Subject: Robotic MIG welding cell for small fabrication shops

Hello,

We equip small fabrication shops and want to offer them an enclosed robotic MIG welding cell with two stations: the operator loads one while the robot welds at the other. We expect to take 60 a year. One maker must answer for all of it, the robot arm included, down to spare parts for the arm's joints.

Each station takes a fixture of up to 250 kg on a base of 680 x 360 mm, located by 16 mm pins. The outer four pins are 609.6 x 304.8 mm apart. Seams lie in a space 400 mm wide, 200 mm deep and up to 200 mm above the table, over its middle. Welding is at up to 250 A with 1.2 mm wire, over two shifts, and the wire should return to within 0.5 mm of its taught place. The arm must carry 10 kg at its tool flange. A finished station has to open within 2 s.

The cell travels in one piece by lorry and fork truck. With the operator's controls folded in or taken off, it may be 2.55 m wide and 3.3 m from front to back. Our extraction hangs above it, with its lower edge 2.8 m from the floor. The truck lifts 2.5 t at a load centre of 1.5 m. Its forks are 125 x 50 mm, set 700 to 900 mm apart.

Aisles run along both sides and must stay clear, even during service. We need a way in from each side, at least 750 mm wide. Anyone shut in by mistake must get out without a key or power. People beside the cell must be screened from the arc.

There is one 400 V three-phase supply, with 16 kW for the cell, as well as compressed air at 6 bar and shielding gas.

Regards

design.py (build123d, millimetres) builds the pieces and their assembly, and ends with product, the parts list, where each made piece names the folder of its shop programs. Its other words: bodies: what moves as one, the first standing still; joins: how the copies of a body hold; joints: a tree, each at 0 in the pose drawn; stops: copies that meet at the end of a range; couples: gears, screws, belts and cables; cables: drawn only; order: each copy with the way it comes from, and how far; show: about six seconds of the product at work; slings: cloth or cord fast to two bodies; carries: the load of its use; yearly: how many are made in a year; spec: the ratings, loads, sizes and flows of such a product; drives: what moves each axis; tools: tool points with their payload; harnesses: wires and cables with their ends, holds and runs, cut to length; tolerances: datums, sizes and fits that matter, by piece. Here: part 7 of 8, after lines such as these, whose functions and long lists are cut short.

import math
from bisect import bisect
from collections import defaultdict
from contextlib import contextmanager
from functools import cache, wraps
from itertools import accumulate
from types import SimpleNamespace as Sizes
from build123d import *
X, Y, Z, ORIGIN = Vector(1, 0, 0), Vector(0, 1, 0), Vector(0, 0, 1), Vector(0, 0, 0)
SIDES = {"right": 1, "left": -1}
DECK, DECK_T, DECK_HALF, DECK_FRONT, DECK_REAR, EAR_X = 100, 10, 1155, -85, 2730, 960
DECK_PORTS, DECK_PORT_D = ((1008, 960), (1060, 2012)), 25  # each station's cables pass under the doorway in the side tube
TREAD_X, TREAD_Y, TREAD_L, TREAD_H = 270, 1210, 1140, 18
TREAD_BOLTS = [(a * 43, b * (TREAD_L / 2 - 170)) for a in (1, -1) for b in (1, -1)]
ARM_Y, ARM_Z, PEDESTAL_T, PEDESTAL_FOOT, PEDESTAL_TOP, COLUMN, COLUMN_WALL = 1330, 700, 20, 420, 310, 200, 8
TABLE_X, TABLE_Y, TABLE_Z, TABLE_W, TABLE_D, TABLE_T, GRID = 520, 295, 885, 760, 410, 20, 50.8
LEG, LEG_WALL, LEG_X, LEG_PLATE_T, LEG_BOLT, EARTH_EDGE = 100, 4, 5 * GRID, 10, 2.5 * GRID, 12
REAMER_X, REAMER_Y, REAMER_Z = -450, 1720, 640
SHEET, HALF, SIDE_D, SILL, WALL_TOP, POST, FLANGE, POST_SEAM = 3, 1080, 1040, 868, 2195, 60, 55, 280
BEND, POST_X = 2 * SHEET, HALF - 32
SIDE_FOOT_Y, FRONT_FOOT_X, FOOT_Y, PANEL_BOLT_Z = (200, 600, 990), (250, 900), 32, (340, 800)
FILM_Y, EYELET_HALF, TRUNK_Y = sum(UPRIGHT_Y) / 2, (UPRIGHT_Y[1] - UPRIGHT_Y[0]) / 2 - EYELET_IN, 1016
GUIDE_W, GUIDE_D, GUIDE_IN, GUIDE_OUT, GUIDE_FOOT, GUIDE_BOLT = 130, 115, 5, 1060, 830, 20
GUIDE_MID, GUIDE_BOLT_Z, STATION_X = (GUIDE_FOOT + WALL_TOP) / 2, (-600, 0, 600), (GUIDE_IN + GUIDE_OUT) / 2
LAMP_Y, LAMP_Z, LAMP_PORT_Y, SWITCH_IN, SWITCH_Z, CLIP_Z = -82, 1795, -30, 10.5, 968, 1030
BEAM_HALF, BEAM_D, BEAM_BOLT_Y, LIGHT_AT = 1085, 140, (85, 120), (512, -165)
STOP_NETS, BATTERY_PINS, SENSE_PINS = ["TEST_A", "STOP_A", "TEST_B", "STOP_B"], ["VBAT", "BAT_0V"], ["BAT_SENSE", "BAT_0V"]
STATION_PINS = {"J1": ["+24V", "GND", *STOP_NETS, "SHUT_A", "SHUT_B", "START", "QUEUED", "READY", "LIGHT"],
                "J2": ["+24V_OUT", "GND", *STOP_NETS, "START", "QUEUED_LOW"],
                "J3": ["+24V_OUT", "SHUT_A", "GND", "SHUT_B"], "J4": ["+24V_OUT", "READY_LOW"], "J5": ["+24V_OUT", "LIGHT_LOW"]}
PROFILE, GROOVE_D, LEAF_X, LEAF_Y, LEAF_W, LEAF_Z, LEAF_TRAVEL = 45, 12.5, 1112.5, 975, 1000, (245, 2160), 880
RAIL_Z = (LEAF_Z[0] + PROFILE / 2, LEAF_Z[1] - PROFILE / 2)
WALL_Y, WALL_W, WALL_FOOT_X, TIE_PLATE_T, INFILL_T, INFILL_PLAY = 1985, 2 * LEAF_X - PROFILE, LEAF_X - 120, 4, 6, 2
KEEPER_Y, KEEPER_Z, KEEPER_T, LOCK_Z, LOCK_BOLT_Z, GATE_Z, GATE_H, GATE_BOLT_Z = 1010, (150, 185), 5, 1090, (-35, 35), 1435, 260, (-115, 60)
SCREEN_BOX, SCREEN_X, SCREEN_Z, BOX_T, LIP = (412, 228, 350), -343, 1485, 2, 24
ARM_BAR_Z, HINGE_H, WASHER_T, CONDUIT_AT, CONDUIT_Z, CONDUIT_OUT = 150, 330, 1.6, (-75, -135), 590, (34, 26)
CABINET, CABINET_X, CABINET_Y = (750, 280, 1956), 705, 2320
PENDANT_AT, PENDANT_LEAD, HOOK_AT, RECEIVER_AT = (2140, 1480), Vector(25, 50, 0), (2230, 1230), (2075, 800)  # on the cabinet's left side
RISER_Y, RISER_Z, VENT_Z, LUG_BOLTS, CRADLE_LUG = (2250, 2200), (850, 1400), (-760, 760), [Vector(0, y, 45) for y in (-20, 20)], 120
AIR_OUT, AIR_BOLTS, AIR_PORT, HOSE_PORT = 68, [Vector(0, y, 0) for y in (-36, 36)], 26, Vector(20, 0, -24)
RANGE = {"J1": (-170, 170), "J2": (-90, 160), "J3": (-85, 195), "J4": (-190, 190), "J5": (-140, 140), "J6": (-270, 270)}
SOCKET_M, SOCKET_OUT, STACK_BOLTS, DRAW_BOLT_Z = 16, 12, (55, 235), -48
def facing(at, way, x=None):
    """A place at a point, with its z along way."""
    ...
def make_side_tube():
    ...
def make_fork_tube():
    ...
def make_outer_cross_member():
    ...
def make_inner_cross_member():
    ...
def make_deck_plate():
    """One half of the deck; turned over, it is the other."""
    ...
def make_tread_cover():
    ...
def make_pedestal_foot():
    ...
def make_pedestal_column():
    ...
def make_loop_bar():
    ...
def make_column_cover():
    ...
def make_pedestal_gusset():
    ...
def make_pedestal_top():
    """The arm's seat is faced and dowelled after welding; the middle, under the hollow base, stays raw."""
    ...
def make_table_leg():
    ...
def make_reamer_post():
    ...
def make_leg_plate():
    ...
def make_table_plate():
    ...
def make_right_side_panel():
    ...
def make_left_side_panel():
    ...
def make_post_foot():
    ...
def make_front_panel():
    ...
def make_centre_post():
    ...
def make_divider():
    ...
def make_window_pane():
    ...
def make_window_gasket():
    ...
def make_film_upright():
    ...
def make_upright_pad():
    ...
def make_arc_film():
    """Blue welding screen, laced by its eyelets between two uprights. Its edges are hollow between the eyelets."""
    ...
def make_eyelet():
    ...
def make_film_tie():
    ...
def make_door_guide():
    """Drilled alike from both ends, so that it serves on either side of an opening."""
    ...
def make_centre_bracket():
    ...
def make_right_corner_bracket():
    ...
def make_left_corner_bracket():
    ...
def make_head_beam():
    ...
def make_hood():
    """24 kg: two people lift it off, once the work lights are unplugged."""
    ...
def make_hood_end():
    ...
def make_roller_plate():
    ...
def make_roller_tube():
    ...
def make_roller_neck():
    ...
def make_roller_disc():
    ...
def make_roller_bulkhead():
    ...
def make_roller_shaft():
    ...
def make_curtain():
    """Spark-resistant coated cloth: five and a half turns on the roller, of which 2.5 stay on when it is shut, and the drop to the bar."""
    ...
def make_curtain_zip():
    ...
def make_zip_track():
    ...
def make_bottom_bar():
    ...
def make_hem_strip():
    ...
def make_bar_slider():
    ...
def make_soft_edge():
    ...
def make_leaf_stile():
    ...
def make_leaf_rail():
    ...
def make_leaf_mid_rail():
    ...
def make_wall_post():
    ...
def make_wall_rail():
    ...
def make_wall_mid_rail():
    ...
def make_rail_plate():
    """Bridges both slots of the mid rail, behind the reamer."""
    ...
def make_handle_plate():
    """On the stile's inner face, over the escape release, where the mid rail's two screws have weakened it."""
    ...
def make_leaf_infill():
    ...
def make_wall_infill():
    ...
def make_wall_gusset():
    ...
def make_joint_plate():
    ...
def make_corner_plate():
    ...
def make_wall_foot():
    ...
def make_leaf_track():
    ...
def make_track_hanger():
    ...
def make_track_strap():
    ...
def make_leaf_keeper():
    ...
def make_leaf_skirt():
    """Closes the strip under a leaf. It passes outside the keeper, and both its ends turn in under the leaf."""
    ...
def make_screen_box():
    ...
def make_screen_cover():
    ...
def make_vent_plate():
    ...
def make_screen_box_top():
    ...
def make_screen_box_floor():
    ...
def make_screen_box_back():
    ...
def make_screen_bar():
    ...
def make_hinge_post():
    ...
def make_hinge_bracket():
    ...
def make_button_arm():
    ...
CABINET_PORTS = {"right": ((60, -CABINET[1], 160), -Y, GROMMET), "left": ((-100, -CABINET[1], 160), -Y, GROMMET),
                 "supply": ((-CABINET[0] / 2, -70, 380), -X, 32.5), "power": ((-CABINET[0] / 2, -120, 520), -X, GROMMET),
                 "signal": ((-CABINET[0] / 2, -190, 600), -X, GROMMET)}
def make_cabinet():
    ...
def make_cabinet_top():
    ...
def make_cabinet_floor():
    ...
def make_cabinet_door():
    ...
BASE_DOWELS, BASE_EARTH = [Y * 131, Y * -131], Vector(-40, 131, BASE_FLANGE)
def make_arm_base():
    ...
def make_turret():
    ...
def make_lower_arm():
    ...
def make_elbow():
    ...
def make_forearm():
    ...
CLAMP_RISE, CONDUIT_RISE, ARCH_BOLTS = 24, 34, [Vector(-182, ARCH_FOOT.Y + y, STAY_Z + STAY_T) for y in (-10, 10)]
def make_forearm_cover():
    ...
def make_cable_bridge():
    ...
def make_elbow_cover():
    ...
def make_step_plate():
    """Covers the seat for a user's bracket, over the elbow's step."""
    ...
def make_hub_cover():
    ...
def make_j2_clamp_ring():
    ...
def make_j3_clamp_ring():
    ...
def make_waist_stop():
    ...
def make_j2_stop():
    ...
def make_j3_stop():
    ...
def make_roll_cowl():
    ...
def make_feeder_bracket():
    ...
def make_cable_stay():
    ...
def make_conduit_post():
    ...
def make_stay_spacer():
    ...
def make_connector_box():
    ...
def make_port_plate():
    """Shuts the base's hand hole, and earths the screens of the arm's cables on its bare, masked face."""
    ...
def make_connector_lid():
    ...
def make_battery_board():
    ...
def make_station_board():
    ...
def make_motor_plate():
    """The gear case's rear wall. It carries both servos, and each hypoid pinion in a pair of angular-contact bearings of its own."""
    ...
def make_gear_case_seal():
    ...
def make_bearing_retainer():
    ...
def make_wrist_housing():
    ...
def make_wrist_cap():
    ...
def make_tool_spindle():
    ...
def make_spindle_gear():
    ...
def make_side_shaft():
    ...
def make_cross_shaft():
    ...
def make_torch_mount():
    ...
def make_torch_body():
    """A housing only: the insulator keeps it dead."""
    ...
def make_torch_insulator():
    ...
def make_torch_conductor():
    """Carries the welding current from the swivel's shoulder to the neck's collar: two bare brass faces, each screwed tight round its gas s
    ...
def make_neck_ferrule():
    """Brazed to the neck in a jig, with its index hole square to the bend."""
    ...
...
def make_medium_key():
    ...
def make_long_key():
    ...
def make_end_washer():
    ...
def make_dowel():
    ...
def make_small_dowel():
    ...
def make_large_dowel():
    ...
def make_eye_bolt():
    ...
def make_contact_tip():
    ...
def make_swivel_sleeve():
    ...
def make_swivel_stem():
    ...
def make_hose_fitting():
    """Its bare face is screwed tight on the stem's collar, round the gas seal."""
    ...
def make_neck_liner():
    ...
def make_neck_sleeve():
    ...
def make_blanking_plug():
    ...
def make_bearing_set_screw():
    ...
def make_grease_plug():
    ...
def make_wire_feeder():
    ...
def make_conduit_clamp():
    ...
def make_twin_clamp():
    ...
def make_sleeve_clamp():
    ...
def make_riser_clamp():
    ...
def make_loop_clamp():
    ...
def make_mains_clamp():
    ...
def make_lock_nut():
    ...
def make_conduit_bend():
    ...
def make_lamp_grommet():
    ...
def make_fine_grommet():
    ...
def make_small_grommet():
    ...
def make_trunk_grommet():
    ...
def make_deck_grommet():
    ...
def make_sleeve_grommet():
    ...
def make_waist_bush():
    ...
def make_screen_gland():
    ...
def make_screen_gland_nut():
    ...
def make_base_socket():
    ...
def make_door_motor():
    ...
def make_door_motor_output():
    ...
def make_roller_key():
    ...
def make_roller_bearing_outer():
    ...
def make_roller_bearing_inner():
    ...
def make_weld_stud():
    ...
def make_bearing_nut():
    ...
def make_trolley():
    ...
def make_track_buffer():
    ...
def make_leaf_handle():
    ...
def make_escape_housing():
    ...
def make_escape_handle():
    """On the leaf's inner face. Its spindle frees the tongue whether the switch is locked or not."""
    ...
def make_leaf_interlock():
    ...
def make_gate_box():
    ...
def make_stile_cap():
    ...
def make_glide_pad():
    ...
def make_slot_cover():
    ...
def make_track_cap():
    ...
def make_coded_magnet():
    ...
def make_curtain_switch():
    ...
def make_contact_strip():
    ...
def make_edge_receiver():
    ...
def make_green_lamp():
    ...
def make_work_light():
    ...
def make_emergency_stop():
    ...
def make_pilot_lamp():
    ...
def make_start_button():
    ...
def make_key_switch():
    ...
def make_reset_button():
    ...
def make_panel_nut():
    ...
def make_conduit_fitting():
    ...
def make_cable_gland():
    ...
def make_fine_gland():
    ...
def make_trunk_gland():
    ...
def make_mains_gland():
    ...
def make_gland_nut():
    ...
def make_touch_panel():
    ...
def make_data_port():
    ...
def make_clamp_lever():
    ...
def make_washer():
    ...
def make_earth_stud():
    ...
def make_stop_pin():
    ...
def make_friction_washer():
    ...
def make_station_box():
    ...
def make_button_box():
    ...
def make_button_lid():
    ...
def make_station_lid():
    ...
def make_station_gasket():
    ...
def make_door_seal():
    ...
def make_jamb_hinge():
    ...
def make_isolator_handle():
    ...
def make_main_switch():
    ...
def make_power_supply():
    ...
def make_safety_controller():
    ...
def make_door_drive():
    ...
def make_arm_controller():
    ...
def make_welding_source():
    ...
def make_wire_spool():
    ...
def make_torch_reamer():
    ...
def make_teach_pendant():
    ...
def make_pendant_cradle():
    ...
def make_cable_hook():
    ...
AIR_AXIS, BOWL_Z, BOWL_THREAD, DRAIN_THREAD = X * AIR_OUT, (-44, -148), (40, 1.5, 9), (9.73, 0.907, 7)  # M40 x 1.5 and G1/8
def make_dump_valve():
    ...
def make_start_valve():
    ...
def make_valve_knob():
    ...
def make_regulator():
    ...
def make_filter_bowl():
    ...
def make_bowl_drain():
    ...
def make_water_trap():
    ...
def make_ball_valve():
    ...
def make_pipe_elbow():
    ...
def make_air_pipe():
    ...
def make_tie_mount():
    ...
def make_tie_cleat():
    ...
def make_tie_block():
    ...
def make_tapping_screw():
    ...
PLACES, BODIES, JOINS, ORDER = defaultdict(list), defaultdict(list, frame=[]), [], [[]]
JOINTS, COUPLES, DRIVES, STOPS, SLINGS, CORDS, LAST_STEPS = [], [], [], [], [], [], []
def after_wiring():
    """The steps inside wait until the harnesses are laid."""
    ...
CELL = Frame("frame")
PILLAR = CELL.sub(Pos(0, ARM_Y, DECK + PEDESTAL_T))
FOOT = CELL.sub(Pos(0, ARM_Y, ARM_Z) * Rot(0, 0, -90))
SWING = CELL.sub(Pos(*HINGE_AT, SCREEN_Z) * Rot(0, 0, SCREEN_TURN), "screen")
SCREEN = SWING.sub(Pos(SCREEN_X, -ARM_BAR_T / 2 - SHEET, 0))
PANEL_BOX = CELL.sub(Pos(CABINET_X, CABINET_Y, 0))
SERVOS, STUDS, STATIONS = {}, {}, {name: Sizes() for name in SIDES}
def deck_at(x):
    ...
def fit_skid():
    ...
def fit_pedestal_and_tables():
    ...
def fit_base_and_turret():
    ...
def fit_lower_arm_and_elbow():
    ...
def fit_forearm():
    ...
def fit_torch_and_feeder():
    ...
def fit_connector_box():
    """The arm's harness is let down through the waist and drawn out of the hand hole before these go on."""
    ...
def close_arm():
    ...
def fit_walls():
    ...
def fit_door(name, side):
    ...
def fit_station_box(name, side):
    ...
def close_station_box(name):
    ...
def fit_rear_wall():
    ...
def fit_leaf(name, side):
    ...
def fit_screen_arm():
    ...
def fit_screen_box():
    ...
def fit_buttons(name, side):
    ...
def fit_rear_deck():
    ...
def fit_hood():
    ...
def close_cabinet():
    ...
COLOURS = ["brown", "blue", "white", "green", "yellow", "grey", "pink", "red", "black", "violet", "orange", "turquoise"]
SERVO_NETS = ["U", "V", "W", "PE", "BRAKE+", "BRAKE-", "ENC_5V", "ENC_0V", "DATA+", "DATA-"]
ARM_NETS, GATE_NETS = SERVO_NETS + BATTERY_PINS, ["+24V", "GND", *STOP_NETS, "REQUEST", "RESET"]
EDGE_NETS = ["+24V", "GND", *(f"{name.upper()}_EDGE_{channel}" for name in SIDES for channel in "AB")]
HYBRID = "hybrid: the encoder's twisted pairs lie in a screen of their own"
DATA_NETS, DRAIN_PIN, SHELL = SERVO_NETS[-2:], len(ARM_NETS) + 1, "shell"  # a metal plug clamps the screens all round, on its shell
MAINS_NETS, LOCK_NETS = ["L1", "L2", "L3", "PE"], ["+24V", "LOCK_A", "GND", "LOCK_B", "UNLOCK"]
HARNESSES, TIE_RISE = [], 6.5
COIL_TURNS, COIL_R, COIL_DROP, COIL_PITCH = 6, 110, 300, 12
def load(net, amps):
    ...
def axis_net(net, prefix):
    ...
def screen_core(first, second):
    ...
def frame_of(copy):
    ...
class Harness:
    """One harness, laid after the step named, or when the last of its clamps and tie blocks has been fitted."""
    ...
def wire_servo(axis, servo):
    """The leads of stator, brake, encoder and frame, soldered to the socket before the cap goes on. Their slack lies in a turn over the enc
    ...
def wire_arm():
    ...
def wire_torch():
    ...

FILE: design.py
def air_port(h, unit, way):
    """The push-in fitting under a valve's base, or on one side of a unit."""
    return h.end(f"{unit} {'base' if way.Z else 'side'}", f"{unit}-1", "fitting", HOSE_PORT if way.Z else AIR_AXIS + way * AIR_PORT, way)


def wire_deck():
    with Harness("Battery alarm", "Tapping screw-1") as h:
        h.pair(SENSE_PINS, 1, h.board("Battery board-1", "J7"), h.end("socket", "Base socket-1", "JST XH 2", (-28, 18, -8), -Z))
    with Harness("Arm connection") as h:  # power and encoders each have their own cable, gland and insert
        ends = h.end("arm", "Base socket-1", "heavy-duty 72", Z * SOCKET_OUT, Z), h.plug("Arm controller-1", "arm")
        h.ends["arm"]["after"] = "Connector lid-1"
        h.run(ends[0], (10, 1800, 740), (40, 1810, 300), *h.deck_ties(27, 60, 1990), (40, 2210, 160), ends[1])
        for kind, d, nets, more in (("36x1.5 screened servo cable", 20, SERVO_NETS[:6], []), ("26x0.25 screened cable in twisted pairs", 11, SERVO_NETS[6:], SENSE_PINS)):
            cores = [(axis_net(net, f"{axis}_"), load(net, SERVOS[axis].size.amps)) for axis in RANGE for net in nets] + [(net, 0.01) for net in more]
            first = 1 + sum(len(cable["cores"]) - 1 for cable in h.cables)
            h.cables.append({"kind": kind, "d": d, "from": ends[0], "to": ends[1],
                             "cores": [[net, str(pin), str(pin), "green-yellow" if net == "PE" else "black", amps] for pin, (net, amps) in enumerate(cores, first)]
                             + [screen_core(SHELL, SHELL)]})
    with Harness("Earth of arm") as h:
        screw, = FOOT.screws(6, 10, [BASE_EARTH], Z)
        h.earth(h.end("base", screw, "ring M6", ORIGIN, Y, Z), (190, 1375, 670), *h.ties("Pedestal column-1", X, Z, 7, (COLUMN / 2, ARM_Y + 60, 480)),
                (135, 1470, 180), h.stud("arm", -Y))
    with Harness("Welder link") as h:
        h.lead("screened bus cable", 6, (), 0.1, h.plug("Arm controller-1", "welder"), (-20, 2410, 510), h.plug("Welding source-1", "robot"))
    for name, side in SIDES.items():
        tread = CELL.sub(Pos(side * TREAD_X, TREAD_Y, DECK))
        with Harness(f"Weld return, {name}") as h:
            rear = h.deck_ties(13, 125 if side > 0 else -30, 2330, 2050)
            mouths = h.deck_ties(13, side * TREAD_X, *(TREAD_Y + end * (TREAD_L / 2 + 40) for end in (1, -1)))
            source, table = h.plug("Welding source-1", f"{name} return"), h.end("table", STATIONS[name].earth, "ring M10", ORIGIN, -Y, Z)
            h.run(source, *rear, *[(135, 1915, 112)] * (side > 0), *mouths, (side * 340, 510, 190), (side * 470, 560, 450), (side * TABLE_X, 580, 760), table)
            h.wires.append(["WORK", f"{source}.1", f"{table}.1", "70 mm2 silicone flex black", 250])
        ORDER[-1].append({"put": [tread.copy("Tread cover")], "path": [Z * 30, X * side * 35]})
        tread.screws(6, 10, [(x, y, BOX_T) for x, y in TREAD_BOLTS], Z, "Button")
    with Harness("Air set") as h:
        h.lead("orange PU hose", 10, (), 0, h.open_end("air line", (1130, DECK_REAR, DECK + 11.5), -Y), *h.deck_ties(10, 1130, 2600, 2250), (1095, 2070, 220),
               *h.ties("Cabinet-1", X, Z, 10, *[(HALF, 2054, z) for z in (480, 850)]), air_port(h, "Dump valve", -Z))
        h.lead("PU hose", 12, (), 0, air_port(h, "Dump valve", Y), air_port(h, "Regulator", -Y))
        h.lead("PU hose", 12, (), 0, air_port(h, "Water trap", -Y), air_port(h, "Start valve", Y))
    with Harness("Reamer") as h:
        air, control = air_port(h, "Start valve", -Z), h.plug("Arm controller-1", "reamer")
        front = h.ties("Cabinet-1", -Y, X, 8, *[(x, CABINET_Y - CABINET[1], 220) for x in (980, 700, 380)])
        wall = h.ties("Wall rail-1", -Z, X, 12, (-120, WALL_Y + PROFILE / 2, LEAF_Z[0]))
        post = h.ties("Reamer post-1", X, Z, 12, (REAMER_X + LEG / 2, REAMER_Y, 400))
        reamer = [h.plug("Torch reamer-1", socket) for socket in ("control", "air")]
        h.run(air, (1112, 2085, 290), (1105, 2035, 232), (1050, 2032, 222), *front, *wall, (-300, 1900, 190), *post)
        h.run(control, (-20, 2050, 210), *wall)
        for end in reamer:
            h.run(*post, (REAMER_X + 150, REAMER_Y, REAMER_Z + 10), end)
        h.cable("8x0.25 cable", 6, control, reamer[0], ["+24V", "GND", "REAM", "CUT", "SPRAY", "CLAMPED", "HOME"], 0.3)
        h.cable("blue PU hose", 8, air, reamer[1], amps=0)
    with Harness("Pendant") as h:  # the free length hangs in loose turns on the hook, and reaches both tables through either leaf
        wall, (y, top) = HALF - CABINET[0], HOOK_AT
        coil = [(wall - 24 - COIL_PITCH * a / 360, y - COIL_R * math.cos(math.radians(a)), top + 9 - COIL_R * (1 + math.sin(math.radians(a))) - COIL_DROP * (a % 360 < 180))
                for a in range(10, 360 * COIL_TURNS, 20)]
        h.lead("screened pendant cable", 8, (), 0.5, h.end("pendant", "Teach pendant-1", "lead", PENDANT_LEAD, -Z), *coil, (245, 2085, 680),
               *h.ties("Cabinet-1", -X, Z, 8, (wall, 2075, 430)), (220, 2080, 300), h.plug("Arm controller-1", "pendant"))


def wire_cabinet():
    plate, wall = CABINET_Y - CABINET[1] + BOX_T, CABINET_X - CABINET[0] / 2 + BOX_T

    def riser(h, y):
        clamps = [CELL.put("Mains clamp", facing((wall, y, z), X, Z), X, 60) for z in RISER_Z]
        CELL.step([CELL.copy("Lock nut", facing((wall - BOX_T, y, z), -X)) for z in RISER_Z], -X, 10)
        return [h.hold(clamp, clamp, Z * CLAMP_RISE, X) for clamp in clamps]
    with Harness("Mains") as h:
        entry = PANEL_BOX.sub(facing(*CABINET_PORTS["supply"][:2]))
        gland = h.hold("gland", entry.put("Mains gland", travel=15), Z * 10, Z)
        entry.put("Gland nut", Pos(0, 0, -BOX_T), -Z)
        feed, switch = h.open_end("works supply", (310, DECK_REAR, DECK + 11), -Y), h.plug("Main switch-1", "feed")
        h.lead("5x10 cable", 20, [*MAINS_NETS, "N"], 24, feed, (305, 2440, 130), (200, 2300, 290), gland, (440, 2250, 480), *riser(h, RISER_Y[0]),
               (370, 2160, 1790), (430, 2110, 1870), switch)
        h.ends[switch]["fitted_in_place"] = True
    with Harness("Mains branches") as h:
        port = h.grommet("port", PANEL_BOX, "Small grommet", "Cabinet-1", *CABINET_PORTS["power"][:2])
        low, high = riser(h, RISER_Y[1])
        h.run(high, low, (395, RISER_Y[1], 590), port)
        for socket, unit, kind, d, amps in (("robot", "Arm controller-1", "4x1.5 cable", 9, 5), ("welder", "Welding source-1", "4x4 cable", 12, 16)):
            start, end = h.plug("Main switch-1", socket), h.plug(unit, "mains")
            h.run(start, high)
            h.run(port, end)
            h.cable(kind, d, start, end, MAINS_NETS, amps)
    with Harness("Earth") as h:
        h.earth(h.plug("Main switch-1", "earth"), h.stud("main", -Y))
    with Harness("Earth of skid") as h:
        h.earth(h.stud("cabinet", Y), h.stud("skid", -Y))
    with Harness("Supply feed") as h:
        h.lead("3x1.5 cable", 8, ["L3", "N", "PE"], 1, h.plug("Main switch-1", "supply"), (730, 2100, 1880), h.plug("Power supply-1", "mains"))
    with Harness("24 V") as h:
        h.lead("2x1.5 cable", 7, ["+24V", "GND"], 5, h.plug("Power supply-1", "24 V"),
               *h.ties("Cabinet-1", Y, Z, 7, (780, plate, 1350), (CABINET_X, plate, 1000)), h.plug("Safety controller-1", "24 V"))
    with Harness("Robot stops") as h:
        port = h.grommet("port", PANEL_BOX, "Fine grommet", "Cabinet-1", *CABINET_PORTS["signal"][:2])
        nets = [f"{circuit}_{channel}" for circuit in ("STOP", "FENCE") for channel in ("A1", "A2", "B1", "B2")]
        h.holds["fork"] = {"at": h.holds[port]["at"] - X * 120, "along": X}
        h.run(port, "fork", cover="ties")
        for inside, outside, kind, d, cores in (("robot", "stops", "8x0.25 cable", 6, nets), ("robot bus", "bus", "Cat6", 5.5, ())):
            start, end = h.plug("Safety controller-1", inside), h.plug("Arm controller-1", outside)
            h.run(start, port)
            h.run("fork", end)
            h.cable(kind, d, start, end, cores, 0.1)
        h.lead("6x0.25 cable", 5, EDGE_NETS, 0.1, h.plug("Safety controller-1", "edges"), port, (280, 2110, 615), h.plug("Edge receiver-1", "edges"))
    for k, name in enumerate(SIDES, 1):
        with Harness(f"Mains of {name} drive") as h:
            h.lead("3x1.5 cable", 8, [f"L{k}", "N", "PE"], 4, h.plug("Main switch-1", f"{name} drive"), h.plug(f"Door drive-{k}", "mains"))
        with Harness(f"Control of {name} drive") as h:
            h.lead("6x0.5 cable", 7, ["STO_A", "STO_B", "GND", "OPEN", "CLOSE", "IN_PLACE"], 0.1, h.plug("Safety controller-1", f"{name} drive"),
                   h.plug(f"Door drive-{k}", "control"))


def earth_door():
    with Harness("Earth of door", "@cabinet door") as h:
        h.earth(h.stud("door", -Y), PANEL_BOX.point(-270, -60, 240), h.stud("jamb", Y), kind="10 mm2 flex")


def wire_station(name, side):
    station, out = STATIONS[name], X * side

    def at(x, y, z):
        return side * x, y, z
    with Harness(f"Buttons, {name}") as h:
        beam = h.grommet("beam", CELL, "Fine grommet", "Head beam-1", at(POST_X, FOOT_Y, WALL_TOP + SHEET), Z)
        head = h.ties("Head beam-1", Z, X, 10, at(920, 60, WALL_TOP + SHEET))
        post = h.ties(station.wall, -out, Z, 10, *[at(HALF - SHEET, FOOT_Y, z) for z in (1850, 1480, 1150)])
        switch = h.end("switch", station.switch, "M12 4", Z * 10, Z)
        h.ends["strip"] = {"by": "strip", "at": station.box.point(-92, 0, 18), "along": station.box.way(X), "body": station.box.body}
        h.run(*h.boxed(station, "J2"), *head, at(1020, 40, 2245), beam, *post, at(POST_X, 45, 760), h.hold("post gland", station.gland, Z * 6, Z),
              at(1040, -90, 695), at(1010, -205, 760), *(station.box.point(x, y * side, z) for x, y, z in ((-155, -68, -10), (-160, -25, 20))),
              h.hold("box gland", station.box_gland, Z * 6, Z), "strip")
        h.run(*h.boxed(station, "J3"), *head)
        h.run(post[-1], at(1034, 48, 1085), at(1022, 80, 1035), at(960, 90, 985), switch)
        h.cable("8x0.25 cable", 6, "J2", "strip", STATION_PINS["J2"], 0.1)
        h.cable("4x0.25 cable", 4.5, "J3", switch, STATION_PINS["J3"], 0.1)
        for piece, nets in {"Emergency stop": STOP_NETS, "Pilot lamp": ["+24V_OUT", "QUEUED_LOW"], "Start button": ["+24V_OUT", "GND", "START"]}.items():
            h.run("strip", h.end(piece, station.buttons[piece], "screw", Z * -30, -Z, Y, pitch=4))
            h.wires += [[net, f"strip.{STATION_PINS['J2'].index(net) + 1}", f"{piece}.{pin}", f"0.25 mm2 {COLOURS[STATION_PINS['J2'].index(net)]}", 0.1]
                        for pin, net in enumerate(nets, 1)]
        h.holds["box gland"]["after"] = station.box_gland
    with Harness(f"Lamp, {name}") as h:
        port = h.grommet("port", CELL, "Lamp grommet", station.guide, at(GUIDE_OUT, LAMP_PORT_Y, GUIDE_MID), out)
        lamp = h.end("lamp", station.lamp, "lead", (25, 0, 10), X, pitch=2)
        h.lead("2x0.25 cable", 4, STATION_PINS["J4"], 0.05, *h.boxed(station, "J4"), *h.ties("Head beam-1", Y, X, 4, at(940, SHEET, 2285)), at(1030, 0, 2280),
               at(1035, -35, 2200), at(1035, -35, 1560), port, at(1085, -30, 1560), at(1100, -25, 1760), lamp)
    with Harness(f"Work light, {name}") as h:
        web = h.ties("Head beam-1", Y, X, 4, at(920, SHEET, 2250))
        h.holds["lip"] = {"tie": station.light_tie, "at": frame_of(station.light_tie).point(0, 0, TIE_RISE + 2), "along": X, "after": "@hood"}
        h.lead("2x0.25 cable", 4, STATION_PINS["J5"], 0.13, *h.boxed(station, "J5"), *web, at(1015, 0, 2262), at(1010, -120, 2230), "lip",
               at(550, LIGHT_AT[1], 2280), h.end("light", station.light, "M8 3", Z * -30, -Z))


def wire_trunk(name, side):
    station, out, k = STATIONS[name], X * side, list(SIDES).index(name) + 1

    def at(x, y, z):
        return side * x, y, z
    with Harness(f"Trunk, {name}") as h:
        top = h.ties(station.wall, -Z, Y, 15, *[at(POST_X, y, WALL_TOP - SHEET) for y in (400, 780)])
        riser = h.ties(station.wall, -out, Z, 15, *[at(HALF - SHEET, TRUNK_Y, z) for z in range(2025, 300, -270)])
        down, up = (h.grommet(f"deck {y}", CELL, "Deck grommet", deck_at(side), at(x, y, DECK), Z) for x, y in DECK_PORTS)
        corner, = h.ties("Wall rail-1", -Z, X, 21, at(930, WALL_Y + PROFILE / 2, LEAF_Z[0]))
        wall = h.ties("Wall rail-1", -Y, X, 21, *[(x, WALL_Y, RAIL_Z[0]) for x in (-620, -250, 100, 400)]) if side < 0 else []
        port = h.grommet("port", PANEL_BOX, "Small grommet" if side > 0 else "Trunk grommet", "Cabinet-1", *CABINET_PORTS[name][:2])
        plate, = h.ties("Cabinet-1", Y, Z, 21, Vector(CABINET_PORTS[name][0]) + Vector(0, BOX_T, 280), frame=PANEL_BOX)
        post = h.ties(f"Wall post-{k}", out, Z, 10, *[at(LEAF_X + PROFILE / 2, WALL_Y + PROFILE / 2, z) for z in (800, 350)])
        behind = h.ties(f"Wall post-{k}", Y, Z, 6, at(LEAF_X, WALL_Y + PROFILE, LOCK_Z))
        (board, gland_hold), motor, lock = h.boxed(station, "J1"), h.plug(station.motor, "drive"), h.plug(station.interlock, "lock")
        inputs, guard, drive = h.plug("Safety controller-1", f"{name} station"), h.plug("Safety controller-1", f"{name} lock"), h.plug(f"Door drive-{k}", "motor")
        h.run(board, gland_hold, at(440, 75, 2350), at(520, 140, 2320), at(760, 175, 2250), at(860, 225, 2210), top[0])
        h.run(motor, at(855, 165, 2300), at(910, 215, 2215), top[0])
        gate, buttons, entry = h.plug(station.gate, "gate"), h.plug("Safety controller-1", f"{name} gate"), h.holds[port]["at"]
        h.run(*top, at(1058, 985, 2172), *riser, down, at(1015, 1030, 22), at(1055, 1940, 22), up, at(1035, 2008, 190), corner, *[at(790, 1962, 218)] * (side < 0), *wall,
              entry + Vector(side * 45, -80, 25), port, entry + Vector(0, 85, 90), plate, cover="ties")
        h.run(lock, *post, at(1110, 2003, 212), corner)
        h.run(gate, at(1148, 2040, 1185), *behind, at(1140, 2040, 930), post[0])
        h.run(plate, buttons)
        h.run(plate, inputs)
        h.run(plate, guard)
        h.run(plate, (CABINET_X + side * 215, 2175, 700), drive)
        h.cable("12x0.25 screened cable", 8, board, inputs, STATION_PINS["J1"], 0.4)
        h.cable(f"10x0.75 screened servo cable, {HYBRID}", 9.5, motor, drive, SERVO_NETS, 4, "DOOR_", screen=(SHELL, SHELL))
        h.cable("5x0.34 cable", 5.5, lock, guard, LOCK_NETS, 0.4)
        h.cable("8x0.25 cable", 6, gate, buttons, GATE_NETS, 0.1)
        for end in (inputs, guard, drive, buttons):
            h.ends[end]["fitted_in_place"] = True
        if side < 0:
            wire_screen(h, station.wall, riser[-1], plate)

def wire_screen(h, wall, riser, plate):
    """The screen's branch of the left trunk."""
    post, box = (h.hold(f"conduit {k}", f"Conduit fitting-{k}", (CONDUIT_OUT[0], 0, CONDUIT_OUT[1]), X) for k in (1, 2))
    nets = {"Touch panel-1": ["+24V", "GND"], "Key switch-1": ["MODE_COMMON", "AUTO", "TEACH"], "Reset button-1": ["RESET_OUT", "RESET", "RESET_LAMP", "GND"]}
    cores = list(dict.fromkeys(net for group in nets.values() for net in group))
    h.holds[h.hold("floor", "Conduit fitting-2", Z * -8, Z)]["after"] = h.holds[box]["after"] = "@screen box"
    h.ends["strip"] = {"by": "strip", "at": SCREEN.point(CONDUIT_AT[0] + 10, CONDUIT_AT[1] + 20, -100), "along": Z, "body": SCREEN.body}
    control, bus, panel = h.plug("Safety controller-1", "screen"), h.plug("Safety controller-1", "screen bus"), h.plug("Touch panel-1", "bus")
    clip = h.hold("clip", CELL.put("Riser clamp", facing((-GUIDE_OUT, LAMP_PORT_Y, CLIP_Z), -X, Z), -X, 15), Z * CLAMP_RISE, X)
    h.run(box, (-1185, -175, 1280), (-1100, -70, 1200), clip, (-1095, -45, 800), post, cover="conduit 23")
    h.run(post, (-POST_X, 10, CONDUIT_Z), *h.ties(wall, X, Y, 11, *[(SHEET - HALF, y, CONDUIT_Z) for y in (250, 500, 750)]), riser)
    h.run(box, "floor", "strip")
    h.run("floor", SCREEN.point(-65, -105, -50), panel)
    h.run(plate, control)
    h.run(plate, bus)
    h.cable("8x0.34 cable", 6.8, control, "strip", cores, 0.7)
    h.cable("Cat6", 5.5, bus, panel, amps=0.1)
    for unit, group in nets.items():
        end = h.plug(unit, "24 V") if unit == "Touch panel-1" else h.end(unit, unit, "screw", Z * -30, -Z, pitch=5)
        h.run("strip", end)
        h.wires += [[net, f"strip.{cores.index(net) + 1}", f"{end}.{pin}", f"0.34 mm2 {COLOURS[cores.index(net)]}", 0.7] for pin, net in enumerate(group, 1)]
    h.ends[control]["fitted_in_place"] = h.ends[bus]["fitted_in_place"] = h.ends[panel]["fitted_in_place"] = True
    with Harness("Service port", "Conduit fitting-2") as patch:
        patch.lead("Cat6", 5.5, (), 0.1, patch.plug("Data port-1", "service"), SCREEN.point(-70, -70, -20), SCREEN.point(-15, -95, 35),
                   patch.plug("Touch panel-1", "service"))


fit_skid()
fit_pedestal_and_tables()
fit_base_and_turret()
fit_lower_arm_and_elbow()
fit_forearm()
fit_torch_and_feeder()
with after_wiring():
    fit_connector_box()
fit_walls()
fit_rear_wall()
for station_name, station_side in SIDES.items():
    fit_door(station_name, station_side)
    fit_station_box(station_name, station_side)
    fit_leaf(station_name, station_side)
    with after_wiring():
        fit_buttons(station_name, station_side)
fit_screen_arm()
with after_wiring():
    fit_screen_box()
    fit_hood()
fit_rear_deck()
for servo_axis, servo_parts in SERVOS.items():
    wire_servo(servo_axis, servo_parts)
wire_arm()
wire_torch()
close_arm()
wire_deck()
wire_cabinet()
for station_name, station_side in SIDES.items():
    wire_station(station_name, station_side)
    wire_trunk(station_name, station_side)
    close_station_box(station_name)
close_cabinet()
earth_door()

# Rated and peak torque at the joint in N m, and speed in degrees a second. Efficiency: 0.7 to 0.8 cycloidal, 0.6 hypoid.
# The amplifiers limit J3 to what its reducer bears, and J6 to 1.9 on its mitre gears, 3.9 at the peak. The wrist's allowed loads are 22, 22 and 9.8.
RATINGS = {"J1": (370, 1100, 230), "J2": (500, 1250, 225), "J3": (245, 610, 230), "J4": (26, 78, 430), "J5": (23, 69, 430), "J6": (10, 20, 630)}
DRIVES += [{"joint": axis, "by": SERVOS[axis].motor, "rated": rated, "peak": peak, "speed": speed, "brake": True, **({"with": "J5"} if axis == "J6" else {})}
           for axis, (rated, peak, speed) in RATINGS.items()]

SEAM = [((22, 0, 0, 0, 0, 0), 0.4), ((18, 40, -8, -20, 85, 15), 0.5), ((16, 52, -27, -23, 112, 32), 0.3), ((20, 57, -19, -48, 113, 31), 0.5),
        ((25, 66, -3, -98, 115, 37), 0.5), ((22, 0, 0, 0, 0, 0), 0.6)]  # the six axes and the seconds: turn, approach, start, weld, weld, withdraw


def weld_cycle(side):
    return [{"move": {axis: angle * (side if axis in ("J1", "J4", "J6") else 1) for axis, angle in zip(RANGE, angles)}, "seconds": seconds}
            for angles, seconds in SEAM]


if __name__ == "__main__":
    assembly = Compound(children=[
        *[place * make_fork_tube() for place in PLACES["Fork tube"]],  # Fork tube
        *[place * make_side_tube() for place in PLACES["Side tube"]],  # Side tube
        *[place * make_inner_cross_member() for place in PLACES["Inner cross member"]],  # Inner cross member
        *[place * make_outer_cross_member() for place in PLACES["Outer cross member"]],  # Outer cross member
        *[place * make_deck_plate() for place in PLACES["Deck plate"]],  # Deck plate
        *[place * make_large_dowel() for place in PLACES["Large dowel"]],  # Large dowel
        PLACES["Pedestal foot"][0] * make_pedestal_foot(),  # Pedestal foot-1
        PLACES["Pedestal column"][0] * make_pedestal_column(),  # Pedestal column-1
        PLACES["Loop bar"][0] * make_loop_bar(),  # Loop bar-1
        PLACES["Loop clamp"][0] * make_loop_clamp(),  # Loop clamp-1
        PLACES["Column cover"][0] * make_column_cover(),  # Column cover-1
        *[place * make_pedestal_gusset() for place in PLACES["Pedestal gusset"]],  # Pedestal gusset
        PLACES["Pedestal top"][0] * make_pedestal_top(),  # Pedestal top-1
        *[place * make_table_leg() for place in PLACES["Table leg"]],  # Table leg
        *[place * make_leg_plate() for place in PLACES["Leg plate"]],  # Leg plate
        *[place * make_washer() for place in PLACES["Washer"]],  # Washer
        *[place * make_table_plate() for place in PLACES["Table plate"]],  # Table plate
        PLACES["Reamer post"][0] * make_reamer_post(),  # Reamer post-1
        PLACES["Torch reamer"][0] * make_torch_reamer(),  # Torch reamer-1
        PLACES["Arm base"][0] * make_arm_base(),  # Arm base-1
        PLACES["Waist stop"][0] * make_waist_stop(),  # Waist stop-1
        PLACES["J1 carrier"][0] * make_j1_carrier(),  # J1 carrier-1
        PLACES["J1 centre gear"][0] * make_j1_centre_gear(),  # J1 centre gear-1
        PLACES["J1 case"][0] * make_j1_case(),  # J1 case-1
        PLACES["Waist bush"][0] * make_waist_bush(),  # Waist bush-1
        PLACES["Waist cable tube"][0] * make_waist_cable_tube(),  # Waist cable tube-1
        PLACES["Waist seal"][0] * make_waist_seal(),  # Waist seal-1
        PLACES["Turret"][0] * make_turret(),  # Turret-1
        PLACES["J1 gear bearing inner"][0] * make_j1_gear_bearing_inner(),  # J1 gear bearing inner-1
        PLACES["J1 gear bearing outer"][0] * make_j1_gear_bearing_outer(),  # J1 gear bearing outer-1
        *[place * make_grease_plug() for place in PLACES["Grease plug"]],  # Grease plug
        PLACES["Eye bolt"][0] * make_eye_bolt(),  # Eye bolt-1
        PLACES["Motor stool"][0] * make_motor_stool(),  # Motor stool-1
        *[place * make_large_servo_housing() for place in PLACES["Large servo housing"]],  # Large servo housing
        *[place * make_large_stator() for place in PLACES["Large stator"]],  # Large stator
        *[place * make_large_bearing_plate() for place in PLACES["Large bearing plate"]],  # Large bearing plate
        *[place * make_large_lead_bush() for place in PLACES["Large lead bush"]],  # Large lead bush
        *[place * make_large_wave_washer() for place in PLACES["Large wave washer"]],  # Large wave washer
        *[place * make_large_servo_shaft() for place in PLACES["Large servo shaft"]],  # Large servo shaft
        *[place * make_large_rotor() for place in PLACES["Large rotor"]],  # Large rotor
        *[place * make_large_front_bearing_inner() for place in PLACES["Large front bearing inner"]],  # Large front bearing inner
        *[place * make_large_front_bearing_outer() for place in PLACES["Large front bearing outer"]],  # Large front bearing outer
        *[place * make_large_rear_bearing_inner() for place in PLACES["Large rear bearing inner"]],  # Large rear bearing inner
        *[place * make_large_rear_bearing_outer() for place in PLACES["Large rear bearing outer"]],  # Large rear bearing outer
        *[place * make_large_key() for place in PLACES["Large key"]],  # Large key
        *[place * make_large_servo_flange() for place in PLACES["Large servo flange"]],  # Large servo flange
        *[place * make_large_shaft_seal() for place in PLACES["Large shaft seal"]],  # Large shaft seal
        *[place * make_large_brake() for place in PLACES["Large brake"]],  # Large brake
        *[place * make_large_encoder() for place in PLACES["Large encoder"]],  # Large encoder
        *[place * make_large_brake_disc() for place in PLACES["Large brake disc"]],  # Large brake disc
        *[place * make_large_encoder_hub() for place in PLACES["Large encoder hub"]],  # Large encoder hub
        *[place * make_large_earth_tag() for place in PLACES["Large earth tag"]],  # Large earth tag
        *[place * make_large_encoder_cap() for place in PLACES["Large encoder cap"]],  # Large encoder cap
        *[place * make_servo_socket() for place in PLACES["Servo socket"]],  # Servo socket
        *[place * make_socket_nut() for place in PLACES["Socket nut"]],  # Socket nut
        *[place * make_shell_tag() for place in PLACES["Shell tag"]],  # Shell tag
        PLACES["J1 pinion"][0] * make_j1_pinion(),  # J1 pinion-1
        PLACES["J1 pinion bearing inner"][0] * make_j1_pinion_bearing_inner(),  # J1 pinion bearing inner-1
        PLACES["J1 pinion bearing outer"][0] * make_j1_pinion_bearing_outer(),  # J1 pinion bearing outer-1
        *[place * make_stay_spacer() for place in PLACES["Stay spacer"]],  # Stay spacer
        PLACES["Cable stay"][0] * make_cable_stay(),  # Cable stay-1
        PLACES["Conduit post"][0] * make_conduit_post(),  # Conduit post-1
        PLACES["J2 output"][0] * make_j2_output(),  # J2 output-1
        PLACES["J2 case"][0] * make_j2_case(),  # J2 case-1
        PLACES["J2 stop"][0] * make_j2_stop(),  # J2 stop-1
        PLACES["J2 pinion"][0] * make_j2_pinion(),  # J2 pinion-1
        PLACES["Lower arm"][0] * make_lower_arm(),  # Lower arm-1
        PLACES["Hub cover"][0] * make_hub_cover(),  # Hub cover-1
        PLACES["J2 clamp ring"][0] * make_j2_clamp_ring(),  # J2 clamp ring-1
        PLACES["J3 clamp ring"][0] * make_j3_clamp_ring(),  # J3 clamp ring-1
        PLACES["Elbow"][0] * make_elbow(),  # Elbow-1
        PLACES["J4 gear bearing inner"][0] * make_j4_gear_bearing_inner(),  # J4 gear bearing inner-1
        PLACES["J4 gear bearing outer"][0] * make_j4_gear_bearing_outer(),  # J4 gear bearing outer-1
        PLACES["J3 output"][0] * make_j3_output(),  # J3 output-1
        PLACES["J3 case"][0] * make_j3_case(),  # J3 case-1
        PLACES["J3 stop"][0] * make_j3_stop(),  # J3 stop-1
        PLACES["Medium servo housing"][0] * make_medium_servo_housing(),  # Medium servo housing-1
        PLACES["Medium stator"][0] * make_medium_stator(),  # Medium stator-1
        PLACES["Medium servo shaft"][0] * make_medium_servo_shaft(),  # Medium servo shaft-1
        PLACES["Medium rotor"][0] * make_medium_rotor(),  # Medium rotor-1
        PLACES["Medium encoder cap"][0] * make_medium_encoder_cap(),  # Medium encoder cap-1
        PLACES["J3 pinion"][0] * make_j3_pinion(),  # J3 pinion-1
        PLACES["Forearm"][0] * make_forearm(),  # Forearm-1
        *[place * make_dowel() for place in PLACES["Dowel"]],  # Dowel
        PLACES["Cable bridge"][0] * make_cable_bridge(),  # Cable bridge-1
        PLACES["J5 bearing inner"][0] * make_j5_bearing_inner(),  # J5 bearing inner-1
        PLACES["J5 bearing outer"][0] * make_j5_bearing_outer(),  # J5 bearing outer-1
        PLACES["Wrist housing"][0] * make_wrist_housing(),  # Wrist housing-1
        PLACES["Side shaft"][0] * make_side_shaft(),  # Side shaft-1
        PLACES["Pinion bearing inner"][0] * make_pinion_bearing_inner(),  # Pinion bearing inner-1
        PLACES["Pinion bearing outer"][0] * make_pinion_bearing_outer(),  # Pinion bearing outer-1
        *[place * make_wrist_bearing_inner() for place in PLACES["Wrist bearing inner"]],  # Wrist bearing inner
        *[place * make_wrist_bearing_outer() for place in PLACES["Wrist bearing outer"]],  # Wrist bearing outer
        *[place * make_small_key() for place in PLACES["Small key"]],  # Small key
        *[place * make_mitre_gear() for place in PLACES["Mitre gear"]],  # Mitre gear
        *[place * make_small_dowel() for place in PLACES["Small dowel"]],  # Small dowel
        PLACES["Rear spindle seal"][0] * make_rear_spindle_seal(),  # Rear spindle seal-1
        PLACES["Wrist cap"][0] * make_wrist_cap(),  # Wrist cap-1
        PLACES["J6 bearing inner"][0] * make_j6_bearing_inner(),  # J6 bearing inner-1
        PLACES["J6 bearing outer"][0] * make_j6_bearing_outer(),  # J6 bearing outer-1
        PLACES["Spindle seal"][0] * make_spindle_seal(),  # Spindle seal-1
        PLACES["Tool spindle"][0] * make_tool_spindle(),  # Tool spindle-1
        PLACES["Spindle gear"][0] * make_spindle_gear(),  # Spindle gear-1
        PLACES["Cross shaft"][0] * make_cross_shaft(),  # Cross shaft-1
        PLACES["J5 ring gear"][0] * make_j5_ring_gear(),  # J5 ring gear-1
        PLACES["Motor plate"][0] * make_motor_plate(),  # Motor plate-1
        PLACES["J5 pinion"][0] * make_j5_pinion(),  # J5 pinion-1
        *[place * make_pinion_shim() for place in PLACES["Pinion shim"]],  # Pinion shim
        *[place * make_hypoid_bearing_inner() for place in PLACES["Hypoid bearing inner"]],  # Hypoid bearing inner
        *[place * make_hypoid_bearing_outer() for place in PLACES["Hypoid bearing outer"]],  # Hypoid bearing outer
        *[place * make_pinion_nut() for place in PLACES["Pinion nut"]],  # Pinion nut
        PLACES["J6 pinion"][0] * make_j6_pinion(),  # J6 pinion-1
        PLACES["Gear case seal"][0] * make_gear_case_seal(),  # Gear case seal-1
        PLACES["Bearing retainer"][0] * make_bearing_retainer(),  # Bearing retainer-1
        *[place * make_small_servo_housing() for place in PLACES["Small servo housing"]],  # Small servo housing
        *[place * make_small_stator() for place in PLACES["Small stator"]],  # Small stator
        *[place * make_small_bearing_plate() for place in PLACES["Small bearing plate"]],  # Small bearing plate
        *[place * make_small_lead_bush() for place in PLACES["Small lead bush"]],  # Small lead bush
        *[place * make_small_wave_washer() for place in PLACES["Small wave washer"]],  # Small wave washer
        *[place * make_small_servo_shaft() for place in PLACES["Small servo shaft"]],  # Small servo shaft
        *[place * make_small_rotor() for place in PLACES["Small rotor"]],  # Small rotor
        *[place * make_small_front_bearing_inner() for place in PLACES["Small front bearing inner"]],  # Small front bearing inner
        *[place * make_small_front_bearing_outer() for place in PLACES["Small front bearing outer"]],  # Small front bearing outer
        *[place * make_small_rear_bearing_inner() for place in PLACES["Small rear bearing inner"]],  # Small rear bearing inner
        *[place * make_small_rear_bearing_outer() for place in PLACES["Small rear bearing outer"]],  # Small rear bearing outer
        *[place * make_small_servo_flange() for place in PLACES["Small servo flange"]],  # Small servo flange
        *[place * make_small_shaft_seal() for place in PLACES["Small shaft seal"]],  # Small shaft seal
        *[place * make_small_brake() for place in PLACES["Small brake"]],  # Small brake
        *[place * make_small_encoder() for place in PLACES["Small encoder"]],  # Small encoder
        *[place * make_small_brake_disc() for place in PLACES["Small brake disc"]],  # Small brake disc
        *[place * make_small_encoder_hub() for place in PLACES["Small encoder hub"]],  # Small encoder hub
        *[place * make_small_earth_tag() for place in PLACES["Small earth tag"]],  # Small earth tag
        *[place * make_small_encoder_cap() for place in PLACES["Small encoder cap"]],  # Small encoder cap
        *[place * make_medium_key() for place in PLACES["Medium key"]],  # Medium key
        PLACES["Long key"][0] * make_long_key(),  # Long key-1
        PLACES["J6 ring gear"][0] * make_j6_ring_gear(),  # J6 ring gear-1
        PLACES["End washer"][0] * make_end_washer(),  # End washer-1
        PLACES["J4 output"][0] * make_j4_output(),  # J4 output-1
        PLACES["J4 case"][0] * make_j4_case(),  # J4 case-1
        PLACES["Roll cable tube"][0] * make_roll_cable_tube(),  # Roll cable tube-1
        PLACES["J4 input gear"][0] * make_j4_input_gear(),  # J4 input gear-1
        PLACES["J4 pinion"][0] * make_j4_pinion(),  # J4 pinion-1
        PLACES["Torch mount"][0] * make_torch_mount(),  # Torch mount-1
        PLACES["Torch body"][0] * make_torch_body(),  # Torch body-1
        PLACES["Torch insulator"][0] * make_torch_insulator(),  # Torch insulator-1
        PLACES["Torch conductor"][0] * make_torch_conductor(),  # Torch conductor-1
        PLACES["Swivel stem"][0] * make_swivel_stem(),  # Swivel stem-1
        PLACES["Swivel sleeve"][0] * make_swivel_sleeve(),  # Swivel sleeve-1
        *[place * make_blanking_plug() for place in PLACES["Blanking plug"]],  # Blanking plug
        PLACES["Hose guide"][0] * make_hose_guide(),  # Hose guide-1
        PLACES["Hose fitting"][0] * make_hose_fitting(),  # Hose fitting-1
        PLACES["Torch neck"][0] * make_torch_neck(),  # Torch neck-1
        PLACES["Neck ferrule"][0] * make_neck_ferrule(),  # Neck ferrule-1
        PLACES["Gas diffuser"][0] * make_gas_diffuser(),  # Gas diffuser-1
        PLACES["Contact tip"][0] * make_contact_tip(),  # Contact tip-1
        PLACES["Neck liner"][0] * make_neck_liner(),  # Neck liner-1
        PLACES["Neck sleeve"][0] * make_neck_sleeve(),  # Neck sleeve-1
        PLACES["Neck nut"][0] * make_neck_nut(),  # Neck nut-1
        PLACES["Nut jacket"][0] * make_nut_jacket(),  # Nut jacket-1
        PLACES["Nozzle insulator"][0] * make_nozzle_insulator(),  # Nozzle insulator-1
        PLACES["Nozzle insert"][0] * make_nozzle_insert(),  # Nozzle insert-1
        PLACES["Gas nozzle"][0] * make_gas_nozzle(),  # Gas nozzle-1
        *[place * make_small_grommet() for place in PLACES["Small grommet"]],  # Small grommet
        PLACES["Feeder bracket"][0] * make_feeder_bracket(),  # Feeder bracket-1
        PLACES["Roll cowl"][0] * make_roll_cowl(),  # Roll cowl-1
        PLACES["Wire feeder"][0] * make_wire_feeder(),  # Wire feeder-1
        PLACES["Port plate"][0] * make_port_plate(),  # Port plate-1
        PLACES["Screen gland"][0] * make_screen_gland(),  # Screen gland-1
        PLACES["Screen gland nut"][0] * make_screen_gland_nut(),  # Screen gland nut-1
        PLACES["Connector box"][0] * make_connector_box(),  # Connector box-1
        PLACES["Base socket"][0] * make_base_socket(),  # Base socket-1
        PLACES["Sleeve grommet"][0] * make_sleeve_grommet(),  # Sleeve grommet-1
        PLACES["Battery board"][0] * make_battery_board(),  # Battery board-1
        *[place * make_tapping_screw() for place in PLACES["Tapping screw"]],  # Tapping screw
        PLACES["Front panel"][0] * make_front_panel(),  # Front panel-1
        PLACES["Centre post"][0] * make_centre_post(),  # Centre post-1
        PLACES["Divider"][0] * make_divider(),  # Divider-1
        PLACES["Centre bracket"][0] * make_centre_bracket(),  # Centre bracket-1
        PLACES["Right side panel"][0] * make_right_side_panel(),  # Right side panel-1
        *[place * make_upright_pad() for place in PLACES["Upright pad"]],  # Upright pad
        *[place * make_window_pane() for place in PLACES["Window pane"]],  # Window pane
        *[place * make_window_gasket() for place in PLACES["Window gasket"]],  # Window gasket
        *[place * make_film_upright() for place in PLACES["Film upright"]],  # Film upright
        *[place * make_arc_film() for place in PLACES["Arc film"]],  # Arc film
        *[place * make_eyelet() for place in PLACES["Eyelet"]],  # Eyelet
        *[place * make_film_tie() for place in PLACES["Film tie"]],  # Film tie
        *[place * make_post_foot() for place in PLACES["Post foot"]],  # Post foot
        PLACES["Right corner bracket"][0] * make_right_corner_bracket(),  # Right corner bracket-1
        *[place * make_door_guide() for place in PLACES["Door guide"]],  # Door guide
        *[place * make_zip_track() for place in PLACES["Zip track"]],  # Zip track
        *[place * make_green_lamp() for place in PLACES["Green lamp"]],  # Green lamp
        *[place * make_curtain_switch() for place in PLACES["Curtain switch"]],  # Curtain switch
        *[place * make_cable_gland() for place in PLACES["Cable gland"]],  # Cable gland
        PLACES["Left side panel"][0] * make_left_side_panel(),  # Left side panel-1
        PLACES["Left corner bracket"][0] * make_left_corner_bracket(),  # Left corner bracket-1
        PLACES["Head beam"][0] * make_head_beam(),  # Head beam-1
        *[place * make_wall_foot() for place in PLACES["Wall foot"]],  # Wall foot
        *[place * make_wall_post() for place in PLACES["Wall post"]],  # Wall post
        *[place * make_wall_rail() for place in PLACES["Wall rail"]],  # Wall rail
        PLACES["Wall mid rail"][0] * make_wall_mid_rail(),  # Wall mid rail-1
        *[place * make_wall_infill() for place in PLACES["Wall infill"]],  # Wall infill
        PLACES["Rail plate"][0] * make_rail_plate(),  # Rail plate-1
        *[place * make_wall_gusset() for place in PLACES["Wall gusset"]],  # Wall gusset
        *[place * make_joint_plate() for place in PLACES["Joint plate"]],  # Joint plate
        *[place * make_corner_plate() for place in PLACES["Corner plate"]],  # Corner plate
        *[place * make_gate_box() for place in PLACES["Gate box"]],  # Gate box
        *[place * make_bottom_bar() for place in PLACES["Bottom bar"]],  # Bottom bar
        *[place * make_bar_slider() for place in PLACES["Bar slider"]],  # Bar slider
        *[place * make_coded_magnet() for place in PLACES["Coded magnet"]],  # Coded magnet
        *[place * make_soft_edge() for place in PLACES["Soft edge"]],  # Soft edge
        *[place * make_contact_strip() for place in PLACES["Contact strip"]],  # Contact strip
        *[place * make_roller_shaft() for place in PLACES["Roller shaft"]],  # Roller shaft
        *[place * make_roller_tube() for place in PLACES["Roller tube"]],  # Roller tube
        *[place * make_roller_disc() for place in PLACES["Roller disc"]],  # Roller disc
        *[place * make_roller_bulkhead() for place in PLACES["Roller bulkhead"]],  # Roller bulkhead
        *[place * make_roller_neck() for place in PLACES["Roller neck"]],  # Roller neck
        *[place * make_roller_plate() for place in PLACES["Roller plate"]],  # Roller plate
        *[place * make_weld_stud() for place in PLACES["Weld stud"]],  # Weld stud
        *[place * make_roller_bearing_inner() for place in PLACES["Roller bearing inner"]],  # Roller bearing inner
        *[place * make_roller_bearing_outer() for place in PLACES["Roller bearing outer"]],  # Roller bearing outer
        *[place * make_bearing_nut() for place in PLACES["Bearing nut"]],  # Bearing nut
        *[place * make_bearing_set_screw() for place in PLACES["Bearing set screw"]],  # Bearing set screw
        *[place * make_roller_key() for place in PLACES["Roller key"]],  # Roller key
        *[place * make_door_motor() for place in PLACES["Door motor"]],  # Door motor
        *[place * make_door_motor_output() for place in PLACES["Door motor output"]],  # Door motor output
        *[place * make_curtain() for place in PLACES["Curtain"]],  # Curtain
        *[place * make_curtain_zip() for place in PLACES["Curtain zip"]],  # Curtain zip
        *[place * make_hem_strip() for place in PLACES["Hem strip"]],  # Hem strip
        *[place * make_station_box() for place in PLACES["Station box"]],  # Station box
        *[place * make_station_lid() for place in PLACES["Station lid"]],  # Station lid
        *[place * make_station_gasket() for place in PLACES["Station gasket"]],  # Station gasket
        *[place * make_fine_gland() for place in PLACES["Fine gland"]],  # Fine gland
        *[place * make_trunk_gland() for place in PLACES["Trunk gland"]],  # Trunk gland
        *[place * make_station_board() for place in PLACES["Station board"]],  # Station board
        *[place * make_leaf_stile() for place in PLACES["Leaf stile"]],  # Leaf stile
        *[place * make_leaf_rail() for place in PLACES["Leaf rail"]],  # Leaf rail
        *[place * make_leaf_mid_rail() for place in PLACES["Leaf mid rail"]],  # Leaf mid rail
        *[place * make_leaf_infill() for place in PLACES["Leaf infill"]],  # Leaf infill
        *[place * make_stile_cap() for place in PLACES["Stile cap"]],  # Stile cap
        *[place * make_glide_pad() for place in PLACES["Glide pad"]],  # Glide pad
        *[place * make_slot_cover() for place in PLACES["Slot cover"]],  # Slot cover
        *[place * make_leaf_handle() for place in PLACES["Leaf handle"]],  # Leaf handle
        *[place * make_escape_housing() for place in PLACES["Escape housing"]],  # Escape housing
        *[place * make_escape_handle() for place in PLACES["Escape handle"]],  # Escape handle
        *[place * make_handle_plate() for place in PLACES["Handle plate"]],  # Handle plate
        *[place * make_trolley() for place in PLACES["Trolley"]],  # Trolley
        *[place * make_leaf_track() for place in PLACES["Leaf track"]],  # Leaf track
        *[place * make_track_buffer() for place in PLACES["Track buffer"]],  # Track buffer
        *[place * make_track_cap() for place in PLACES["Track cap"]],  # Track cap
        *[place * make_track_hanger() for place in PLACES["Track hanger"]],  # Track hanger
        *[place * make_track_strap() for place in PLACES["Track strap"]],  # Track strap
        *[place * make_leaf_keeper() for place in PLACES["Leaf keeper"]],  # Leaf keeper
        *[place * make_leaf_skirt() for place in PLACES["Leaf skirt"]],  # Leaf skirt
        *[place * make_leaf_interlock() for place in PLACES["Leaf interlock"]],  # Leaf interlock
        *[place * make_button_arm() for place in PLACES["Button arm"]],  # Button arm
        *[place * make_clamp_lever() for place in PLACES["Clamp lever"]],  # Clamp lever
        *[place * make_button_box() for place in PLACES["Button box"]],  # Button box
        *[place * make_button_lid() for place in PLACES["Button lid"]],  # Button lid
        *[place * make_emergency_stop() for place in PLACES["Emergency stop"]],  # Emergency stop
        *[place * make_panel_nut() for place in PLACES["Panel nut"]],  # Panel nut
        *[place * make_pilot_lamp() for place in PLACES["Pilot lamp"]],  # Pilot lamp
        *[place * make_start_button() for place in PLACES["Start button"]],  # Start button
        PLACES["Hinge bracket"][0] * make_hinge_bracket(),  # Hinge bracket-1
        PLACES["Hinge post"][0] * make_hinge_post(),  # Hinge post-1
        *[place * make_screen_bar() for place in PLACES["Screen bar"]],  # Screen bar
        PLACES["Screen box back"][0] * make_screen_box_back(),  # Screen box back-1
        *[place * make_friction_washer() for place in PLACES["Friction washer"]],  # Friction washer
        *[place * make_stop_pin() for place in PLACES["Stop pin"]],  # Stop pin
        *[place * make_conduit_fitting() for place in PLACES["Conduit fitting"]],  # Conduit fitting
        PLACES["Screen box"][0] * make_screen_box(),  # Screen box-1
        PLACES["Screen cover"][0] * make_screen_cover(),  # Screen cover-1
        PLACES["Screen box top"][0] * make_screen_box_top(),  # Screen box top-1
        PLACES["Screen box floor"][0] * make_screen_box_floor(),  # Screen box floor-1
        PLACES["Vent plate"][0] * make_vent_plate(),  # Vent plate-1
        PLACES["Touch panel"][0] * make_touch_panel(),  # Touch panel-1
        PLACES["Data port"][0] * make_data_port(),  # Data port-1
        PLACES["Key switch"][0] * make_key_switch(),  # Key switch-1
        PLACES["Reset button"][0] * make_reset_button(),  # Reset button-1

        PLACES["Hood"][0] * make_hood(),  # Hood-1
        *[place * make_hood_end() for place in PLACES["Hood end"]],  # Hood end
        *[place * make_work_light() for place in PLACES["Work light"]],  # Work light
        *[place * make_tie_mount() for place in PLACES["Tie mount"]],  # Tie mount
        *[place * make_earth_stud() for place in PLACES["Earth stud"]],  # Earth stud
        PLACES["Cabinet"][0] * make_cabinet(),  # Cabinet-1
        PLACES["Cabinet floor"][0] * make_cabinet_floor(),  # Cabinet floor-1
        PLACES["Cabinet top"][0] * make_cabinet_top(),  # Cabinet top-1
        PLACES["Main switch"][0] * make_main_switch(),  # Main switch-1
        PLACES["Power supply"][0] * make_power_supply(),  # Power supply-1
        PLACES["Safety controller"][0] * make_safety_controller(),  # Safety controller-1
        *[place * make_door_drive() for place in PLACES["Door drive"]],  # Door drive
        PLACES["Water trap"][0] * make_water_trap(),  # Water trap-1
        PLACES["Ball valve"][0] * make_ball_valve(),  # Ball valve-1
        PLACES["Air pipe"][0] * make_air_pipe(),  # Air pipe-1
        PLACES["Pipe elbow"][0] * make_pipe_elbow(),  # Pipe elbow-1
        PLACES["Regulator"][0] * make_regulator(),  # Regulator-1
        PLACES["Filter bowl"][0] * make_filter_bowl(),  # Filter bowl-1
        PLACES["Bowl drain"][0] * make_bowl_drain(),  # Bowl drain-1
        PLACES["Dump valve"][0] * make_dump_valve(),  # Dump valve-1
        PLACES["Start valve"][0] * make_start_valve(),  # Start valve-1
        PLACES["Valve knob"][0] * make_valve_knob(),  # Valve knob-1
        PLACES["Pendant cradle"][0] * make_pendant_cradle(),  # Pendant cradle-1
        PLACES["Cable hook"][0] * make_cable_hook(),  # Cable hook-1
        PLACES["Edge receiver"][0] * make_edge_receiver(),  # Edge receiver-1
        PLACES["Teach pendant"][0] * make_teach_pendant(),  # Teach pendant-1
        PLACES["Arm controller"][0] * make_arm_controller(),  # Arm controller-1
        PLACES["Welding source"][0] * make_welding_source(),  # Welding source-1
        PLACES["Wire spool"][0] * make_wire_spool(),  # Wire spool-1
        *[place * make_conduit_clamp() for place in PLACES["Conduit clamp"]],  # Conduit clamp
        *[place * make_twin_clamp() for place in PLACES["Twin clamp"]],  # Twin clamp
        PLACES["Sleeve clamp"][0] * make_sleeve_clamp(),  # Sleeve clamp-1
        *[place * make_lock_nut() for place in PLACES["Lock nut"]],  # Lock nut
        PLACES["Conduit bend"][0] * make_conduit_bend(),  # Conduit bend-1
        *[place * make_tie_cleat() for place in PLACES["Tie cleat"]],  # Tie cleat
        PLACES["Connector lid"][0] * make_connector_lid(),  # Connector lid-1
        PLACES["Forearm cover"][0] * make_forearm_cover(),  # Forearm cover-1
        PLACES["Elbow cover"][0] * make_elbow_cover(),  # Elbow cover-1
        PLACES["Step plate"][0] * make_step_plate(),  # Step plate-1
        *[place * make_tread_cover() for place in PLACES["Tread cover"]],  # Tread cover
        *[place * make_tie_block() for place in PLACES["Tie block"]],  # Tie block
        PLACES["Mains gland"][0] * make_mains_gland(),  # Mains gland-1
        PLACES["Gland nut"][0] * make_gland_nut(),  # Gland nut-1
        *[place * make_mains_clamp() for place in PLACES["Mains clamp"]],  # Mains clamp
        *[place * make_fine_grommet() for place in PLACES["Fine grommet"]],  # Fine grommet
        *[place * make_lamp_grommet() for place in PLACES["Lamp grommet"]],  # Lamp grommet
        *[place * make_deck_grommet() for place in PLACES["Deck grommet"]],  # Deck grommet
        PLACES["Trunk grommet"][0] * make_trunk_grommet(),  # Trunk grommet-1
        PLACES["Riser clamp"][0] * make_riser_clamp(),  # Riser clamp-1
        PLACES["Cabinet door"][0] * make_cabinet_door(),  # Cabinet door-1
        PLACES["Door seal"][0] * make_door_seal(),  # Door seal-1
        PLACES["Isolator handle"][0] * make_isolator_handle(),  # Isolator handle-1
        *[place * make_jamb_hinge() for place in PLACES["Jamb hinge"]],  # Jamb hinge
